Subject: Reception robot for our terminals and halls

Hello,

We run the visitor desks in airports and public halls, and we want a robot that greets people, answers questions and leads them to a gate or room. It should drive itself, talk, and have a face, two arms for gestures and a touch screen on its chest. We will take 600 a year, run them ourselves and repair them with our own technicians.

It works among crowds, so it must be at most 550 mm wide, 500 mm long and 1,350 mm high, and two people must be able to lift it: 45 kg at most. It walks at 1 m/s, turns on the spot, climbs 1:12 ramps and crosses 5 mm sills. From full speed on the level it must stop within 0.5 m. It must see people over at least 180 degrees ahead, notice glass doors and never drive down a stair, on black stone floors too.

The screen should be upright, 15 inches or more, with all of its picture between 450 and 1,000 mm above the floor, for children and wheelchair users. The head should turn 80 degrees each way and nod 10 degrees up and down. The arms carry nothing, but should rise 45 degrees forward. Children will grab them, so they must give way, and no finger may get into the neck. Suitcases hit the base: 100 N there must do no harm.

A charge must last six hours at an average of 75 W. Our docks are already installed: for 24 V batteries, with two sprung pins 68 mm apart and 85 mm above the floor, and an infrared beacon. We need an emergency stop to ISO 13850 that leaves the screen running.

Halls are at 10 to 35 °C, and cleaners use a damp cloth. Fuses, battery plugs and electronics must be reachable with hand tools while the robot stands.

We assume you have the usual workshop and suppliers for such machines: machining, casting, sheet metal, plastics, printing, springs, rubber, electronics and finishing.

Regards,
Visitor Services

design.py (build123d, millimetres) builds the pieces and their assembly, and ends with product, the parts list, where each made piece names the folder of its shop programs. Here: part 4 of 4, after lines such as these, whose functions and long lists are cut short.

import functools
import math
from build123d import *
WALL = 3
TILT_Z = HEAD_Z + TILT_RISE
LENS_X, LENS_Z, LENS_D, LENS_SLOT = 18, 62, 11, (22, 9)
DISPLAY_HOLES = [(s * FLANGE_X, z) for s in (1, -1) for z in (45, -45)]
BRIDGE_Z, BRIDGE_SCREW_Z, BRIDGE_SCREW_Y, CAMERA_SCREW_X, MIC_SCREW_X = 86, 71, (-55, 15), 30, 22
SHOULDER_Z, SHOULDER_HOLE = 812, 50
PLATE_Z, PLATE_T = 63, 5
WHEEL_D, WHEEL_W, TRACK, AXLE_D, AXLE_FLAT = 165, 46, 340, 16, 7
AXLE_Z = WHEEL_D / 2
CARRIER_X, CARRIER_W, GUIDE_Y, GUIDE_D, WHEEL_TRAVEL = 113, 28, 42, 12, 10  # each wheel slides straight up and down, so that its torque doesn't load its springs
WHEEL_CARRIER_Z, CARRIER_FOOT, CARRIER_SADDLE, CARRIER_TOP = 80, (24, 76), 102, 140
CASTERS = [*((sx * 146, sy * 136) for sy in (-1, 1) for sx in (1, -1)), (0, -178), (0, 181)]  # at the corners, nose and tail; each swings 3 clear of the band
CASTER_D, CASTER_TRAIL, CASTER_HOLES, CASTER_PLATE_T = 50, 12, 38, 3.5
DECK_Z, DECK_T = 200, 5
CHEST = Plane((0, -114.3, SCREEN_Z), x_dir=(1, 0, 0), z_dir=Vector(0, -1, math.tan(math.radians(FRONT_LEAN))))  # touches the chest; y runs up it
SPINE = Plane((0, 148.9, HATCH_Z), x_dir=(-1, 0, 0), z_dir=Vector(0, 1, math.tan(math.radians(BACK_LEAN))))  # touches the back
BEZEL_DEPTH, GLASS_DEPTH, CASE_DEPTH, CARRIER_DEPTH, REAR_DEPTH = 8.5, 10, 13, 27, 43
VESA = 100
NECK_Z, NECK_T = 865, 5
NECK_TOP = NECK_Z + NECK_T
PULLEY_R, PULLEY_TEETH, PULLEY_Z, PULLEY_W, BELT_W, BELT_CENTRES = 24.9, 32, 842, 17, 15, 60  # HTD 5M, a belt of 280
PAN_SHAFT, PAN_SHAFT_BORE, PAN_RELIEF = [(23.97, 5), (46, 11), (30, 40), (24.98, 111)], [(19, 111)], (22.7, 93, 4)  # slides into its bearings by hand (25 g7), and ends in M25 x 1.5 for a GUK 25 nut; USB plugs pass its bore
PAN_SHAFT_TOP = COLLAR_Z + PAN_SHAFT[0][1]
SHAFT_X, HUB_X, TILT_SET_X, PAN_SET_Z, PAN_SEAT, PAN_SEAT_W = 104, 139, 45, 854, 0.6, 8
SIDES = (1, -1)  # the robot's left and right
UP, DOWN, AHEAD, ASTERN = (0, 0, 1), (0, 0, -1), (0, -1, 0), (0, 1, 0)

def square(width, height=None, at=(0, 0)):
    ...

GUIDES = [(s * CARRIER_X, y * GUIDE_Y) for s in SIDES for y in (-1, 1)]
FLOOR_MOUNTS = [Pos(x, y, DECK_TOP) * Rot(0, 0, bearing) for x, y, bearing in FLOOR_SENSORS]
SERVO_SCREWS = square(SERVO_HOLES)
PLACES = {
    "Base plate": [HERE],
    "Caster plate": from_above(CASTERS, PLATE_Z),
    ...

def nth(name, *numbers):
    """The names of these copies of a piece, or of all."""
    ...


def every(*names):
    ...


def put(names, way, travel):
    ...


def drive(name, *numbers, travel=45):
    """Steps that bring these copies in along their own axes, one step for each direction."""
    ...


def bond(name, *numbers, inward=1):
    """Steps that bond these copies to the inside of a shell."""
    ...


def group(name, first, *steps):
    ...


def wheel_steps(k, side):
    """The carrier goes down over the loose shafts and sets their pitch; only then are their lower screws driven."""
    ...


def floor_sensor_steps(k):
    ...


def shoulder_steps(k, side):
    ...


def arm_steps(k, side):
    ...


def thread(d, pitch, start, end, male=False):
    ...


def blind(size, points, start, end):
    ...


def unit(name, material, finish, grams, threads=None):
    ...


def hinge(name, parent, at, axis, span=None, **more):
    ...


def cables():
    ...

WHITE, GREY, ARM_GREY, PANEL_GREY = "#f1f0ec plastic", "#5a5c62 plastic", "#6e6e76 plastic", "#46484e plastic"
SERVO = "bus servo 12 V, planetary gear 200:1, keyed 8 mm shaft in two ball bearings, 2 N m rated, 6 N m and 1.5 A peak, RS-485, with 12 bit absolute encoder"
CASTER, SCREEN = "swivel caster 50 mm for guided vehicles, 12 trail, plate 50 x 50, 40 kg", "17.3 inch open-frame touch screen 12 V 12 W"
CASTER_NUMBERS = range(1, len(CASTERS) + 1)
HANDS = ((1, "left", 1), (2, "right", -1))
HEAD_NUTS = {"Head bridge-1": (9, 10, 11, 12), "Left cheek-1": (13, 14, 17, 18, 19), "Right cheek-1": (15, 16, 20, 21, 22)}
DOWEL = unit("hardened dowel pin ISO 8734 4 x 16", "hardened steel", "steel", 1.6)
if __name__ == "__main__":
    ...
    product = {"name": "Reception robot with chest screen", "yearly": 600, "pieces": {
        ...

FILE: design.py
        "Deck edging": unit("grommet strip for 5 mm plate, cut to 196", "rubber EPDM", "black rubber", 5),
        "Slot tray": {"folder": "slot_tray", "material": "aluminium 5052-H32", "finish": "#e6e6de paint"},
        "Tray screw": {"bought": "ISO7380 M4x8"},
        "Contactor": unit("two-pole contactor 50 A DC, coil 12 V 3 W", "PA6-GF30", "black plastic", 190),
        "Fuse holder": unit("fuse holder with 40 A and 10 A blade fuses and minus bar, 32 V", "PA6-GF30", "black plastic", 90),
        "Deck unit screw": {"bought": "ISO7380 M4x8"},
        "Left side plate": {"folder": "left_side_plate", "material": "steel DC01", "finish": "zinc steel"},
        "Right side plate": {"folder": "right_side_plate", "material": "steel DC01", "finish": "zinc steel"},
        "Clinch nut": {"bought": "CLINCH M4"},
        "Small clinch nut": {"bought": "CLINCH M3"},
        "Shell post": {"folder": "shell_post", "material": "aluminium 6061-T6", "finish": "aluminium"},
        "Shell post screw": {"bought": "ISO7380 M4x10"},
        "Loom clamp": unit("releasable cable clamp 9 mm, screw mount", "PA6", "black plastic", 1),
        "Loom clamp screw": {"bought": "ISO7380 M4x8"},
        "Side plate screw": {"bought": "ISO7380 M5x8"},
        "Screen carrier": {"folder": "screen_carrier", "material": "aluminium 5052-H32", "finish": "aluminium"},
        "Touch screen": unit(SCREEN, "glass", "#9fc0e8 plastic", 650),
        "Screen case": unit(SCREEN, "steel", "black paint", 1350, blind(4, square(VESA), -CARRIER_DEPTH, 9 - CARRIER_DEPTH)),
        "Screen screw": {"bought": "ISO7380 M4x8"},
        "Carrier screw": {"bought": "ISO7380 M4x8"},
        "Chest panel": {"folder": "chest_panel", "material": "ABS", "finish": PANEL_GREY},
        "Screen bezel": {"folder": "screen_bezel", "material": "ABS", "finish": PANEL_GREY},
        "Screen tape": {"folder": "screen_tape", "material": "foam", "finish": "black foam"},
        "Panel boss": {"folder": "panel_boss", "material": "ABS", "finish": "black plastic"},
        "Panel screw": {"bought": "TAPPING 3.5x13"},
        "Rear plate": {"folder": "rear_plate", "material": "aluminium 5052-H32", "finish": "aluminium"},
        "Loom edging": unit("grommet strip for 2 mm sheet, cut to 198", "rubber EPDM", "black rubber", 3),
        "Rear plate screw": {"bought": "ISO7380 M4x8"},
        "Computer": unit("fanless computer 12 V 25 W with wireless module and audio amplifier", "aluminium", "black anodised aluminium", 950, blind(4, square(VESA), 0, -9)),
        "Computer screw": {"bought": "ISO7380 M4x8"},
        "Board standoff": {"bought": "STANDOFF M3x8"},
        "Power board": {"folder": "power_board", "material": "FR4", "finish": "green"},
        "Control board": {"folder": "control_board", "material": "FR4", "finish": "green"},
        "Board screw": {"bought": "ISO7380 M3x6"},
        "Fan": unit("fan 80 x 25, 12 V 1.5 W", "PBT-GF30", "black plastic", 80),
        "Fan screw": {"bought": "ISO7380 M4x30"},
        "Speaker": unit("speaker 53 mm with closed back, 4 ohm 5 W", "steel", "black paint", 110),
        "Speaker screw": {"bought": "ISO7380 M3x8"},
        "Speaker duct": unit("self-adhesive speaker baffle 45 x 53 x 40, closed-cell foam", "foam", "black foam", 2),
        "Hatch spacer": unit("hexagon spacer M4 x 40, male and female", "brass", "nickel", 13, [thread(4, 0.7, (0, 0, 0), (0, 0, -6), True), *blind(4, [(0, 0)], REAR_DEPTH - WALL, REAR_DEPTH - WALL - 11)]),
        "Hatch": {"folder": "hatch", "material": "ABS", "finish": WHITE},
        "Hatch screw": {"bought": "ISO7380 M4x10"},
        "Hatch rest": {"folder": "hatch_rest", "material": "ABS", "finish": WHITE},
        "Front shell": {"folder": "front_shell", "material": "ABS", "finish": WHITE},
        "Panel rest": {"folder": "hatch_rest", "material": "ABS", "finish": WHITE},
        "Seam rib": {"folder": "seam_rib", "material": "ABS", "finish": WHITE},
        "Rib screw": {"bought": "TAPPING 3.5x22"},
        "Cover block": {"folder": "cover_block", "material": "aluminium 6061-T6", "finish": "aluminium"},
        "Cover screw": {"bought": "ISO7380 M4x12"},
        "Rear shell": {"folder": "rear_shell", "material": "ABS", "finish": WHITE},
        "Flank screw": {"bought": "ISO7380 M4x12"},
        "Front band": {"folder": "front_band", "material": "ABS", "finish": WHITE},
        "Rear band": {"folder": "rear_band", "material": "ABS", "finish": WHITE},
        "Shell lug": {"folder": "shell_lug", "material": "ABS", "finish": WHITE},
        "Lug screw": {"bought": "ISO7380 M4x16"},
        "Ultrasonic holder": unit("sensor holder for a 10 mm can in a 12 mm hole", "rubber EPDM", "black rubber", 1),
        "Ultrasonic sensor": unit("ultrasonic ranging module with transmitter, receiver and echo amplifier, 40 kHz, I2C, 5 V 16 mA", "ABS", "black plastic", 10),
        "Infrared holder": unit("sensor holder for a 12 mm can in a 15 mm hole", "rubber EPDM", "black rubber", 1),
        "Infrared sensor": unit("infrared distance sensor 12 mm, I2C, 5 V 20 mA", "PC", "black plastic", 4),
        "Dock receiver": unit("infrared receiver 12 mm for the dock's beacon, 38 kHz, open collector, 5 V 2 mA", "PC", "black plastic", 3),
        "Stop button": unit("emergency stop button 22 mm, latching, two NC contacts, 24 V 3 A", "PC", "red plastic", 55, [thread(22, 1, (0, 0, 0), (0, 0, -14), True)]),
        "Power button": unit("power button 19 mm, latching, 24 V 3 A, with its push-on plug", "stainless steel 304", "stainless steel", 25, [thread(19, 1, (0, 0, 0), (0, 0, -14), True)]),
        "Charge socket": unit("charge socket 19 mm, two poles, 29 V 10 A", "zinc", "nickel", 20, [thread(19, 1, (0, 0, 0), (0, 0, -14), True)]),
        "Stop button nut": unit("panel nut M22 x 1", "brass", "nickel", 7, [thread(22, 1, (0, 0, 0), (0, 0, 4))]),
        "Panel nut": unit("panel nut M19 x 1", "brass", "nickel", 4, [thread(19, 1, (0, 0, 0), (0, 0, 3))]),
        "Antenna": unit("self-adhesive antenna 2.4 and 5 GHz", "PET", "black plastic", 1),
        "Shoulder cap": {"folder": "shoulder_cap", "material": "ABS", "finish": GREY},
        "Shoulder cap screw": {"bought": "ISO7380 M4x8"},
        "Servo": unit(SERVO, "aluminium", "black anodised aluminium", 180, blind(3, SERVO_SCREWS, 0, -9)),
        "Servo output": unit(SERVO, "steel", "steel", 12),
        "Shoulder housing": {"folder": "shoulder_housing", "material": "aluminium 6061-T6", "finish": "aluminium"},
        "Shoulder screw": {"bought": "ISO4762 M3x40"},
        "Small bearing outer ring": {"bought": "BEARING 6001"},
        "Small bearing inner ring": {"bought": "BEARING 6001"},
        "Shoulder shaft": {"folder": "shoulder_shaft", "material": "stainless steel 303", "finish": "stainless steel"},
        "Clutch spacer": unit("spacer ring 12 x 17 x 3", "steel", "steel", 2.6),
        "Shoulder stop pin": DOWEL,
        "Friction washer": unit("clutch friction washer 12 x 28 x 1", "phenolic laminate", "brown plastic", 1),
        "Arm hub": {"folder": "arm_hub", "material": "aluminium 6061-T6", "finish": "black anodised aluminium"},
        "Pressure washer": {"folder": "pressure_washer", "material": "stainless steel 304", "finish": "stainless steel"},
        "Disc spring": unit("disc spring DIN 2093 20 x 8.2 x 0.6, free height 1.3", "spring steel", "blackened steel", 1.2),
        "Clutch nut": {"bought": "ISO7040 M8"},
        "Arm outer shell": {"folder": "arm_outer", "material": "ABS", "finish": ARM_GREY},
        "Arm inner shell": {"folder": "arm_inner", "material": "ABS", "finish": ARM_GREY},
        "Arm shell screw": {"bought": "TAPPING 2.9x9.5"},
        "Arm screw": {"bought": "ISO4762 M3x16"},
        "Arm cap": {"folder": "arm_cap", "material": "ABS", "finish": ARM_GREY},
        "Neck plate": {"folder": "neck_plate", "material": "aluminium 5052-H32", "finish": "aluminium"},
        "Neck plate screw": {"bought": "ISO7380 M4x10"},
        "Pan housing": {"folder": "pan_housing", "material": "aluminium 6061-T6", "finish": "aluminium"},
        "Pan housing screw": {"bought": "ISO4762 M4x12"},
        "Pan bearing outer ring": {"bought": "BEARING 6005"},
        "Pan bearing inner ring": {"bought": "BEARING 6005"},
        "Bearing spacer": {"folder": "bearing_spacer", "material": "aluminium 6061-T6", "finish": "aluminium"},
        "Inner spacer": {"folder": "inner_spacer", "material": "aluminium 6061-T6", "finish": "aluminium"},
        "Pan shaft": {"folder": "pan_shaft", "material": "aluminium 6061-T6", "finish": "aluminium"},
        "Pan stop pin": unit("hardened dowel pin ISO 8734 6 x 14", "hardened steel", "steel", 3.1),
        "Pan shaft pin": unit("hardened dowel pin ISO 8734 6 x 18", "hardened steel", "steel", 4),
        "Pan pulley": unit("timing pulley HTD 5M, 32 teeth, 15 wide, no flanges, bore 25", "aluminium", "aluminium", 68, [thread(4, 0.7, (0, -22.5, PAN_SET_Z - PULLEY_Z), (0, -12.5, PAN_SET_Z - PULLEY_Z))]),
        "Servo pulley": unit("timing pulley HTD 5M, 32 teeth, 15 wide, bore 8 with keyway", "aluminium", "aluminium", 80, [thread(4, 0.7, (0, -22.5, PAN_SET_Z - PULLEY_Z), (0, -4, PAN_SET_Z - PULLEY_Z))]),
        "Pan nut": unit("self-locking shaft nut GUK 25, M25 x 1.5, with nylon ring", "steel", "zinc steel", 35, [thread(25, 1.5, (0, 0, 0), (0, 0, 7))]),
        "Pan belt": unit("toothed belt HTD 280-5M, 5 mm pitch, 15 wide", "rubber CR", "black rubber", 16),
        "Set screw": {"bought": "ISO4026 M4x6"},
        "Servo mount": {"folder": "servo_mount", "material": "steel DC01", "finish": "zinc steel"},
        "Pan servo screw": {"bought": "ISO7380 M3x10"},
        "Tension screw": {"bought": "ISO7380 M4x8"},
        "Servo screw": {"bought": "ISO7380 M3x16"},
        "Neck collar": {"folder": "neck_collar", "material": "aluminium 5052-H32", "finish": "dark grey paint"},
        "Yoke block": {"folder": "yoke_block", "material": "aluminium 6061-T6", "finish": "aluminium"},
        "Yoke dowel": DOWEL,
        "Yoke leg": {"folder": "yoke_leg", "material": "aluminium 6061-T6", "finish": "aluminium"},
        "Leg screw": {"bought": "ISO7380 M5x20"},
        "Yoke screw": {"bought": "ISO4762 M4x25"},
        "Loom bush": unit("split cable bush for a 24 mm hole and four 3.5 mm cables", "rubber EPDM", "black rubber", 5),
        "Tilt hub": {"folder": "tilt_hub", "material": "aluminium 6061-T6", "finish": "aluminium"},
        "Tilt hub screw": {"bought": "ISO7380 M3x8"},
        "Tilt buffer": unit("screw-in stopper pin 10 x 15 with a urethane buffer 1.5 thick, M4", "steel", "black rubber", 5, [thread(4, 0.7, (0, 0, 0), (0, 0, -8), True)]),  # set with thread lock
        "Idler pin": {"folder": "idler_pin", "material": "stainless steel 303", "finish": "stainless steel"},
        "Idler pin screw": {"bought": "ISO7380 M3x8"},
        "Left cheek": {"folder": "left_cheek", "material": "steel DC01", "finish": "zinc steel"},
        "Right cheek": {"folder": "right_cheek", "material": "steel DC01", "finish": "zinc steel"},
        "Head bridge": {"folder": "head_bridge", "material": "steel DC01", "finish": "zinc steel"},
        "Bridge screw": {"bought": "ISO7380 M3x6"},
        "Face display": unit("7 inch face display, USB 5 V 2.5 W", "glass", "black plastic", 210, blind(3, DISPLAY_HOLES, 0, 8)),
        "Depth camera": unit("depth camera, USB 5 V 2 W", "aluminium", "black plastic", 45, blind(3, [(s * CAMERA_SCREW_X, LENS_Z) for s in SIDES], 0, 8)),
        "Microphone array": unit("six-microphone array on rubber mounts, USB 5 V 0.5 W", "FR4", "green", 35, blind(3, [(s * MIC_SCREW_X, 0) for s in SIDES], 0, 8)),
        "Microphone gasket": {"folder": "microphone_gasket", "material": "foam", "finish": "black foam"},
        "Head unit screw": {"bought": "ISO7380 M3x8"},
        "Head front shell": {"folder": "head_front", "material": "ABS", "finish": WHITE},
        "Visor": {"folder": "visor", "material": "PC", "finish": "#0c0c10 plastic"},
        "Head insert": {"bought": "INSERT M3x4"},
        "Head front screw": {"bought": "ISO7380 M3x6"},
        "Head rear shell": {"folder": "head_rear", "material": "ABS", "finish": WHITE},
        "Head rear screw": {"bought": "ISO7380 M3x6"},
    },
        "bodies": {
            "frame": ["Base plate-1"],
            **{f"{hand} suspension": [f"Wheel carrier-{k}", f"Hub motor stator-{k}", f"Axle clamp-{k}", *nth("Linear bearing", 2 * k - 1, 2 * k), *nth("Axle clamp screw", 2 * k - 1, 2 * k)] for k, hand, _ in HANDS},
            **{f"{hand} wheel": [f"Hub motor rotor-{k}", f"Tyre-{k}"] for k, hand, _ in HANDS},
            **{f"caster swivel {k}": [f"Caster fork-{k}"] for k in CASTER_NUMBERS},
            **{f"caster wheel {k}": [f"Caster wheel-{k}"] for k in CASTER_NUMBERS},
            **{f"{hand} shoulder": [*(f"{name}-{k}" for name in ("Servo output", "Shoulder shaft", "Clutch spacer", "Arm hub", "Disc spring", "Clutch nut", "Arm outer shell", "Arm inner shell", "Arm cap")),
                                    *(copy for name in ("Small bearing inner ring", "Pressure washer", "Friction washer") for copy in nth(name, k, k + 2)),
                                    *nth("Arm shell screw", 2 * k - 1, 2 * k), *nth("Arm screw", *range(3 * k - 2, 3 * k + 1))] for k, hand, _ in HANDS},
            "pan servo": ["Servo output-3", "Servo pulley-1", "Set screw-2"],
            "head pan": [*every("Pan shaft", "Pan bearing inner ring", "Inner spacer", "Pan shaft pin", "Pan pulley", "Pan nut", "Neck collar", "Yoke block", "Yoke dowel", "Yoke leg", "Leg screw", "Yoke screw",
                                "Loom bush", "Tilt buffer", "Servo screw"), "Set screw-1", "Servo-4", "Small bearing outer ring-5"],
            "head tilt": [*every("Left cheek", "Right cheek", "Head bridge", "Bridge screw", "Tilt hub", "Tilt hub screw", "Idler pin", "Idler pin screw", "Face display", "Depth camera", "Microphone array",
                                 "Microphone gasket", "Head unit screw", "Head front shell", "Visor", "Head insert", "Head front screw", "Head rear shell", "Head rear screw"),
                          "Servo output-4", "Set screw-3", "Small bearing inner ring-5", *nth("Small clinch nut")[8:]]},
        "joins": [
            *([copy, f"Wheel carrier-{(k + 1) // 2}", "glue"] for k, copy in enumerate(nth("Linear bearing"), 1)),  # retaining compound
            *([buffer, shaft, "press"] for name in ("Bump sleeve", "Rebound washer") for buffer, shaft in zip(nth(name), nth("Guide shaft"))),
            *([copy, f"{'Left' if place.position.X > 0 else 'Right'} side plate-1", "press"] for copy, place in zip(nth("Clinch nut")[:10], PLACES["Clinch nut"])),
            *([copy, "Screen carrier-1", "press"] for copy in nth("Clinch nut")[10:14]), ["Clinch nut-21", "Right side plate-1", "press"],
            *([copy, "Rear plate-1", "press"] for copy in nth("Board standoff") + nth("Clinch nut")[14:20] + nth("Small clinch nut")[:8]),
            *([copy, plate, "press"] for plate, numbers in HEAD_NUTS.items() for copy in nth("Small clinch nut", *numbers)),
            *([copy, "Head front shell-1", "press"] for copy in nth("Head insert")),  # knurled, and melted in
            *([f"Contact stud-{k}", f"Dock contact-{k}", "press"] for k in (1, 2)),
            # the pan's inner rings slide on their shaft; its nut clamps them, with spacer and pulley, against the shoulder
            # the pan's outer rings and the idler's inner ring are transition fits (H7, j6), which shoulders and the neck plate hold
            *([copy, "Pan housing-1", "press"] for copy in every("Pan bearing outer ring", "Pan stop pin")),
            ["Pan shaft pin-1", "Pan shaft-1", "press"], ["Small bearing outer ring-5", "Yoke leg-2", "press"], ["Small bearing inner ring-5", "Idler pin-1", "press"],
            *([copy, "Yoke block-1", "press"] for copy in every("Yoke dowel", "Loom bush")),
            *([f"Small bearing inner ring-{n}", f"Shoulder shaft-{k}", "press"] for k in (1, 2) for n in (k, k + 2)),
            *([f"Small bearing outer ring-{n}", f"Shoulder housing-{k}", "glue"] for k in (1, 2) for n in (k, k + 2)),  # retaining compound of medium strength
            *([f"Shoulder stop pin-{k}", f"Shoulder housing-{k}", "press"] for k in (1, 2)),
            *([copy, f"Ultrasonic sensor-{(k + 1) // 2}", "press"] for k, copy in enumerate(nth("Ultrasonic holder"), 1)),
            *([holder, sensor, "press"] for holder, sensor in zip(nth("Infrared holder"), every("Infrared sensor", "Dock receiver"))),
            # lugs, ribs, rests, bezel and bosses: methacrylate, in a fixture; sensors' holders: polyurethane; visor, arm caps, foam and antennas: acrylic tape
            *([copy, "Front band-1", "glue"] for copy in nth("Ultrasonic holder")[2:8] + nth("Infrared holder")[:6]),
            *([copy, "Rear band-1", "glue"] for copy in nth("Ultrasonic holder")[8:] + nth("Infrared holder")[6:]),
            *([copy, "Front shell-1", "glue"] for copy in nth("Shell lug") + nth("Ultrasonic holder")[:2] + every("Seam rib", "Panel rest", "Antenna")),
            *([copy, "Rear shell-1", "glue"] for copy in nth("Hatch rest")),
            *([copy, "Chest panel-1", "glue"] for copy in every("Panel boss", "Screen bezel")), *(["Screen tape-1", copy, "glue"] for copy in every("Screen bezel", "Touch screen")),
            *([f"{name}-{k}", f"{seat}-{k}", "glue"] for k in (1, 2) for name, seat in (("Arm cap", "Arm outer shell"), ("Speaker duct", "Speaker"))),
            ["Visor-1", "Head front shell-1", "glue"], ["Battery pad-1", "Battery strap-1", "glue"], ["Microphone gasket-1", "Microphone array-1", "glue"]],
        "joints": [
            *({"name": f"{hand} suspension", "type": "slide", "on": "frame", "moves": f"{hand} suspension", "at": [side * CARRIER_X, 0, CARRIER_SADDLE], "axis": list(UP), "range": [-WHEEL_TRAVEL, WHEEL_TRAVEL]}
              for _, hand, side in HANDS),
            *(hinge(f"{hand} wheel", f"{hand} suspension", (side * TRACK / 2, 0, AXLE_Z), (1, 0, 0)) for _, hand, side in HANDS),
            *(hinge(f"caster swivel {k}", "frame", (x, y, PLATE_Z - 8), UP) for k, (x, y) in enumerate(CASTERS, 1)),
            *(hinge(f"caster wheel {k}", f"caster swivel {k}", (x, y + CASTER_TRAIL, CASTER_D / 2), (1, 0, 0)) for k, (x, y) in enumerate(CASTERS, 1)),
            hinge("head pan", "frame", (0, 0, NECK_TOP + 16), UP, (-90, 90)),
            hinge("pan servo", "frame", (0, BELT_CENTRES, NECK_Z), UP),
            hinge("head tilt", "head pan", (0, 0, TILT_Z), (-1, 0, 0), (-15, 15)),
            *(hinge(f"{hand} shoulder", "frame", (side * (SHAFT_X + 14), 0, SHOULDER_Z), (-1, 0, 0), (-20, 60)) for _, hand, side in HANDS)],
        "stops": [stop for k, hand, _ in HANDS for stop in (
            {"joint": f"{hand} suspension", "at": -WHEEL_TRAVEL, "between": [f"Wheel carrier-{k}", f"Rebound washer-{2 * k}"]},
            {"joint": f"{hand} suspension", "at": WHEEL_TRAVEL, "between": [f"Wheel carrier-{k}", f"Bump sleeve-{2 * k}"]})],
        "springs": [{"copy": copy, "from": [f"{'left' if x > 0 else 'right'} suspension", [x, y, CARRIER_TOP]], "to": ["frame", [x, y, DECK_Z]]} for copy, (x, y) in zip(nth("Wheel spring"), GUIDES)],
        "couples": [{"follows": "pan servo", "drive": "head pan", "between": ["Servo pulley-1", "Pan pulley-1"], "belt": "Pan belt-1"}],
        "drives": [
            *({"joint": f"{hand} wheel", "by": [f"Hub motor stator-{k}", f"Hub motor rotor-{k}"], "rated": 8, "peak": 15, "speed": 695} for k, hand, _ in HANDS),
            {"joint": "head pan", "by": ["Servo-3", "Servo output-3"], "rated": 1.8, "peak": 5.5, "speed": 60},
            {"joint": "head tilt", "by": ["Servo-4", "Servo output-4"], "rated": 2, "peak": 6, "speed": 40},
            *({"joint": f"{hand} shoulder", "by": [f"Servo-{k}", f"Servo output-{k}"], "rated": 1.5, "peak": 2.5, "speed": 45} for k, hand, _ in HANDS)],  # the clutches slip at the peak (two faces, 400 N, radius 10.5, friction 0.3); an arm then finds its zero on its stop pin
        "rolls": {"along": list(AHEAD), "wheels": [*([f"{hand} wheel", f"Tyre-{k}"] for k, hand, _ in HANDS), *([f"caster wheel {k}", f"Caster wheel-{k}"] for k in CASTER_NUMBERS)]},
        # Rails:
        #   25.6 V, 60 A peak: battery > 40 A fuse > contactor's first pole > wheel driver (15 A rated, 30 A peak a channel) > hub motors, whose cables carry phases, Halls and encoder
        #   25.6 V, 0.2 A: battery > 10 A fuse > the wheel driver's logic, which stays alive when the contactor opens
        #   25.6 V, 4 A: battery > 10 A fuse > power board > 12 V 3.5 A for the computer, and 12 V 3.5 A for the screen and the control board
        #   25.6 V, 2 A: power board > contactor's second pole > power board > 12 V 3.5 A for the pan and tilt servos, and 12 V 3.5 A for the shoulder servos (1.5 A peak each)
        #   5 V, 1 A and 3.3 V, 0.3 A on the control board: ultrasonic, floor and infrared sensors (two I2C chains at 5 V), cliff sensors and dock receivers (an input each), controller
        #   5 V from the computer's USB sockets: scanner, face display, depth camera, microphones
        # The servos and their encoders hang on the control board's RS-485 bus, which runs with their supply; wheel driver and battery on its CAN bus.
        # The control board switches the fan and the contactor's coil. The stop button's first contact lies in that coil's supply and so cuts all drives; its second is an input.
        # No axis has a holding brake. In every stop the wheel driver brakes at a set 2.4 N m a wheel (1.5 m/s2; a caster lifts at 2.7), and shorts the windings only at rest.
        # With the contactor open, its chopper passes the 20 J (58 W at first) to the brake resistor. From 1 m/s the robot stands in 0.38 m, 50 ms of delay included. On the ramps that its map marks it is held to 0.7 m/s, and stands in 0.40 m down 1:12.
        # The floor sensors measure the floor 455 ahead of the casters: a long range is a drop and a short one an obstacle, and both stop the wheels. With no echo, and astern, the robot creeps at 0.15 m/s.
        # It then stands in 15 mm. The cliff sensors look straight down 60 ahead of the corner casters and 15 or more ahead of nose and tail; one that finds no floor stops the wheels.
        # A rise in the wheels' current against their encoders tells of a touch, and stops them too. No two sockets of different voltage or pin order take the same plug, and no servo's plug fits a socket ahead of the contactor.
        # Dock contacts, charge socket and power button go to the battery's protection board, whose charge port lets no current out.
        "cables": cables(),
        # Service, with the robot standing: the hatch opens on both boards, the rear band (4 screws) on the battery's plugs, and the front band (6 screws) on the laser scanner and, behind it, the wheel driver. The rear shell (4 screws, 3 plugs) opens on fuses,
        # the computer's sockets, fan, speakers and the pan servo, which drops out on its mount. With pan nut and pulley off, the head lifts out whole. The sensors push out of their holders.
        # The battery slides out astern with its strap, once the dock block is off.
        "order": [
            {"put": ["Base plate-1"]},
            *(put([f"Caster plate-{k}", f"Caster fork-{k}", f"Caster wheel-{k}"], DOWN, 70) for k in CASTER_NUMBERS), *drive("Caster screw"),
            put(nth("Cover block", 1, 2, 3, 4), DOWN, 20), *drive("Lug screw", 11, 12, 13, 14, travel=20),
            put(nth("Guide shaft"), UP, 20), put(nth("Rebound washer"), UP, 140),
            *wheel_steps(1, 1), *wheel_steps(2, -1),
            *(group(f"contact {k}", nth("Dock contact", k), put(nth("Contact stud", k), DOWN, 15)) for k in (1, 2)),
            group("dock", ["Dock block-1"], put(["@contact 1"], UP, 30), put(["@contact 2"], UP, 30), *drive("Contact screw"),
                  *(put(nth(name), UP, 20) for name in ("Ring terminal", "Terminal washer", "Terminal spring washer", "Terminal nut"))),
            put(["@dock"], UP, 60), *drive("Dock block screw"), *drive("Cliff sensor", travel=20), *drive("Cliff sensor screw"),
            put(["Wheel driver-1", "Brake resistor-1"], UP, 100), *drive("Driver screw"),
            put(["Battery-1"], UP, 120), group("strap", ["Battery strap-1"], put(["Battery pad-1"], DOWN, 30)), put(["@strap"], UP, 130), *drive("Strap screw"),
            group("scanner", ["Scanner bracket-1"], put(["Laser scanner-1"], UP, 20), *drive("Scanner screw", travel=20)), put(["@scanner"], UP, 100), *drive("Scanner bracket screw"),
            put(nth("Deck post"), UP, 140), *drive("Post screw", 1, 2, 3, 4),
            group("deck", ["Deck-1"], *drive("Deck edging", travel=15), put(["Slot tray-1"], DOWN, 30), *drive("Tray screw"), put(every("Contactor", "Fuse holder"), UP, 30), *drive("Deck unit screw"),
                  put(nth("Cover block", 5, 6), DOWN, 20), *drive("Lug screw", 15, 16, travel=20), *(step for k in range(len(FLOOR_MOUNTS)) for step in floor_sensor_steps(k + 1))),
            put(["@deck"], UP, 80), *drive("Post screw", 5, 6, 7, 8),
            group("left side", ["Left side plate-1"], *drive("Clinch nut", 1, 2, 8, 9, 10, travel=8), *drive("Shell post", 1), *drive("Cover block", 7, 8), *drive("Shell post screw", 1, 3, 4)),
            group("right side", ["Right side plate-1"], *drive("Clinch nut", 3, 4, 5, 6, 7, 21, travel=8), *drive("Shell post", 2), *drive("Cover block", 9, 10), *drive("Shell post screw", 2, 5, 6),
                  *drive("Loom clamp"), *drive("Loom clamp screw")),
            put(["@left side"], UP, 80), put(["@right side"], UP, 80), *drive("Side plate screw", travel=20), *drive("Guide screw", 5, 6, 7, 8, travel=20),
            *shoulder_steps(1, 1), *shoulder_steps(2, -1),
            group("pan housing", ["Pan housing-1"], *drive("Pan stop pin", travel=20), put(["Pan bearing outer ring-2", "Pan bearing inner ring-2"], DOWN, 40),
                  put(["Bearing spacer-1"], DOWN, 30), put(["Inner spacer-1"], DOWN, 30), put(["Pan bearing outer ring-1", "Pan bearing inner ring-1"], DOWN, 20)),
            group("neck", ["Neck plate-1"], put(["@pan housing"], UP, 20), *drive("Pan housing screw")),
            put(["@neck"], UP, 60), *drive("Neck plate screw"),
            group("front shell", ["Front shell-1"], *bond("Shell lug"), put(nth("Seam rib"), ASTERN, 20), *bond("Panel rest"), *bond("Antenna", inward=-1),
                  *bond("Ultrasonic holder", 1, 2, inward=-1), *bond("Ultrasonic sensor", 1, inward=-1)),
            put(["@front shell"], AHEAD, 260), *drive("Lug screw", 7, 8, 9, 10, travel=20), *drive("Rib screw", travel=30),
            group("chest panel", ["Chest panel-1"], put(every("Screen bezel", "Panel boss"), -CHEST.z_dir, 20)),
            group("screen", ["Screen carrier-1"], *drive("Clinch nut", 11, 12, 13, 14, travel=8), put(["Screen case-1", "Touch screen-1"], CHEST.z_dir, 30), *drive("Screen screw"),
                  *drive("Screen tape", travel=15), put(["@chest panel"], CHEST.z_dir, 40), *drive("Panel screw")),
            put(["@screen"], AHEAD, 120), *drive("Carrier screw", travel=330),
            put(["Shoulder cap-1"], UP, 100), *drive("Shoulder cap screw", travel=90),
            group("right cheek", ["Right cheek-1"], *drive("Small clinch nut", *HEAD_NUTS["Right cheek-1"], travel=8), put(["Idler pin-1"], (-1, 0, 0), 30), *drive("Idler pin screw")),
            group("idler leg", ["Yoke leg-2"], put(["Small bearing outer ring-5", "Small bearing inner ring-5"], (-1, 0, 0), 15),
                  put(["@right cheek"], (-1, 0, 0), 30)),  # the pin is pressed in at the bench, with an anvil on the inner ring through the leg's bore
            group("yoke", ["Yoke block-1"], *drive("Yoke dowel", travel=20), put(["Yoke leg-1"], (1, 0, 0), 20), put(["@idler leg"], (-1, 0, 0), 20), *drive("Leg screw")),
            group("left cheek", ["Left cheek-1"], *drive("Small clinch nut", *HEAD_NUTS["Left cheek-1"], travel=8)),
            group("head frame", ["Head bridge-1"], *drive("Small clinch nut", *HEAD_NUTS["Head bridge-1"], travel=8), put(["Microphone array-1"], UP, 20), put(["Microphone gasket-1"], UP, 20),
                  put(["Depth camera-1"], AHEAD, 20), *drive("Head unit screw", 5, 6, 7, 8, travel=20),
                  put(["@left cheek"], (1, 0, 0), 20), *drive("Bridge screw", 1, 2)),
            group("face", ["Head front shell-1"], *drive("Head insert", travel=10), put(["Visor-1"], AHEAD, 60)),
            group("head", ["Pan shaft-1"], *drive("Pan shaft pin", travel=20), put(["Neck collar-1"], UP, 40), put(["@yoke"], UP, 40), *drive("Yoke screw"), *drive("Loom bush", travel=20),
                  {"put": ["Servo-4", "Servo output-4"], "path": [[-20, 0, 0], [0, -80, 0]]}, *drive("Servo screw"),
                  put(["@head frame"], UP, 130), put(["Tilt hub-1"], (1, 0, 0), 30), *drive("Tilt hub screw"), *drive("Bridge screw", 3, 4),
                  put(["Face display-1"], AHEAD, 50), *drive("Head unit screw", 1, 2, 3, 4, travel=20), *drive("Set screw", 3, travel=20), *drive("Tilt buffer"),
                  put(["@face"], AHEAD, 220), *drive("Head front screw", travel=20), put(["Head rear shell-1"], ASTERN, 220), *drive("Head rear screw")),
            put(["@head"], UP, 140), put(["Pan pulley-1"], DOWN, 45), put(["Pan nut-1"], DOWN, 20), *drive("Set screw", 1, travel=20),
            group("pan drive", ["Servo mount-1"], put(["Servo-3", "Servo output-3"], UP, 30), *drive("Pan servo screw", travel=20), put(["Servo pulley-1"], DOWN, 25), *drive("Set screw", 2, travel=20),
                  {"put": ["Pan belt-1"], "in_place": "wound"}),  # looped over the servo's pulley, the belt slides onto the other from below
            put(["@pan drive"], DOWN, 80), *drive("Tension screw", travel=20),
            group("electronics", ["Rear plate-1"], put(nth("Board standoff") + nth("Clinch nut")[14:20] + nth("Small clinch nut")[:8], -SPINE.z_dir, 15), *drive("Loom edging", travel=15),
                  put(["Computer-1"], -SPINE.z_dir, 20), *drive("Computer screw"),
                  put(every("Power board", "Control board", "Fan", "Speaker"), SPINE.z_dir, 45), *drive("Board screw"), *drive("Fan screw"), *drive("Speaker screw"), *drive("Speaker duct"), *drive("Hatch spacer")),
            put(["@electronics"], SPINE.z_dir, 90), *drive("Rear plate screw"),
            group("rear shell", ["Rear shell-1"], *bond("Hatch rest"), *drive("Stop button", travel=50), *drive("Power button"), *drive("Charge socket"), *drive("Stop button nut"), *drive("Panel nut")),
            put(["@rear shell"], ASTERN, 260), *drive("Cover screw", 5, 6), *drive("Flank screw"),
            put(["Hatch-1"], ASTERN, 30), *drive("Hatch screw"),
            put(nth("Cover block", *range(11, 17)), DOWN, 20), *drive("Lug screw", *range(1, 7), travel=20),  # only now, as the front shell's ribs pass here
            group("front band", ["Front band-1"], *bond("Ultrasonic holder", *range(3, 9), inward=-1), *bond("Ultrasonic sensor", 2, 3, 4, inward=-1),
                  *bond("Infrared holder", *range(1, 7), inward=-1), *bond("Infrared sensor", inward=-1)),
            put(["@front band"], AHEAD, 260), *drive("Cover screw", *range(7, 13)),
            group("rear band", ["Rear band-1"], *bond("Ultrasonic holder", *range(9, 13), inward=-1), *bond("Ultrasonic sensor", 5, 6, inward=-1), *bond("Infrared holder", 7, 8, inward=-1), *bond("Dock receiver", inward=-1)),
            put(["@rear band"], ASTERN, 260), *drive("Cover screw", 1, 2, 3, 4),
            *arm_steps(1, 1), *arm_steps(2, -1)],
        "show": [
            {"move": {"roll": 400}, "seconds": 1.5},
            {"move": {"head pan": 60, "head tilt": 12, "left shoulder": 60}, "seconds": 1.2},
            {"move": {"head pan": -60, "left shoulder": 0, "right shoulder": 60}, "seconds": 1.6},
            {"move": {"head pan": 0, "head tilt": -12, "left shoulder": 35, "right shoulder": -15}, "seconds": 1},
            {"move": {"head tilt": 0, "left shoulder": 0, "right shoulder": 0, "roll": 0}, "seconds": 1.5}],
        "tolerances": {"Pan shaft": {"features": [{"at": [PAN_SHAFT[-1][0] / 2, 0, PAN_SHAFT_TOP - NECK_TOP - 16], "size": [-0.008, 0.013], "ra": 0.8}]}},  # 25 g7
        "spec": {"size": [482, 450, 1200], "grams": 35000, "volts": 24, "watts": 75, "run_hours": 6},
    }
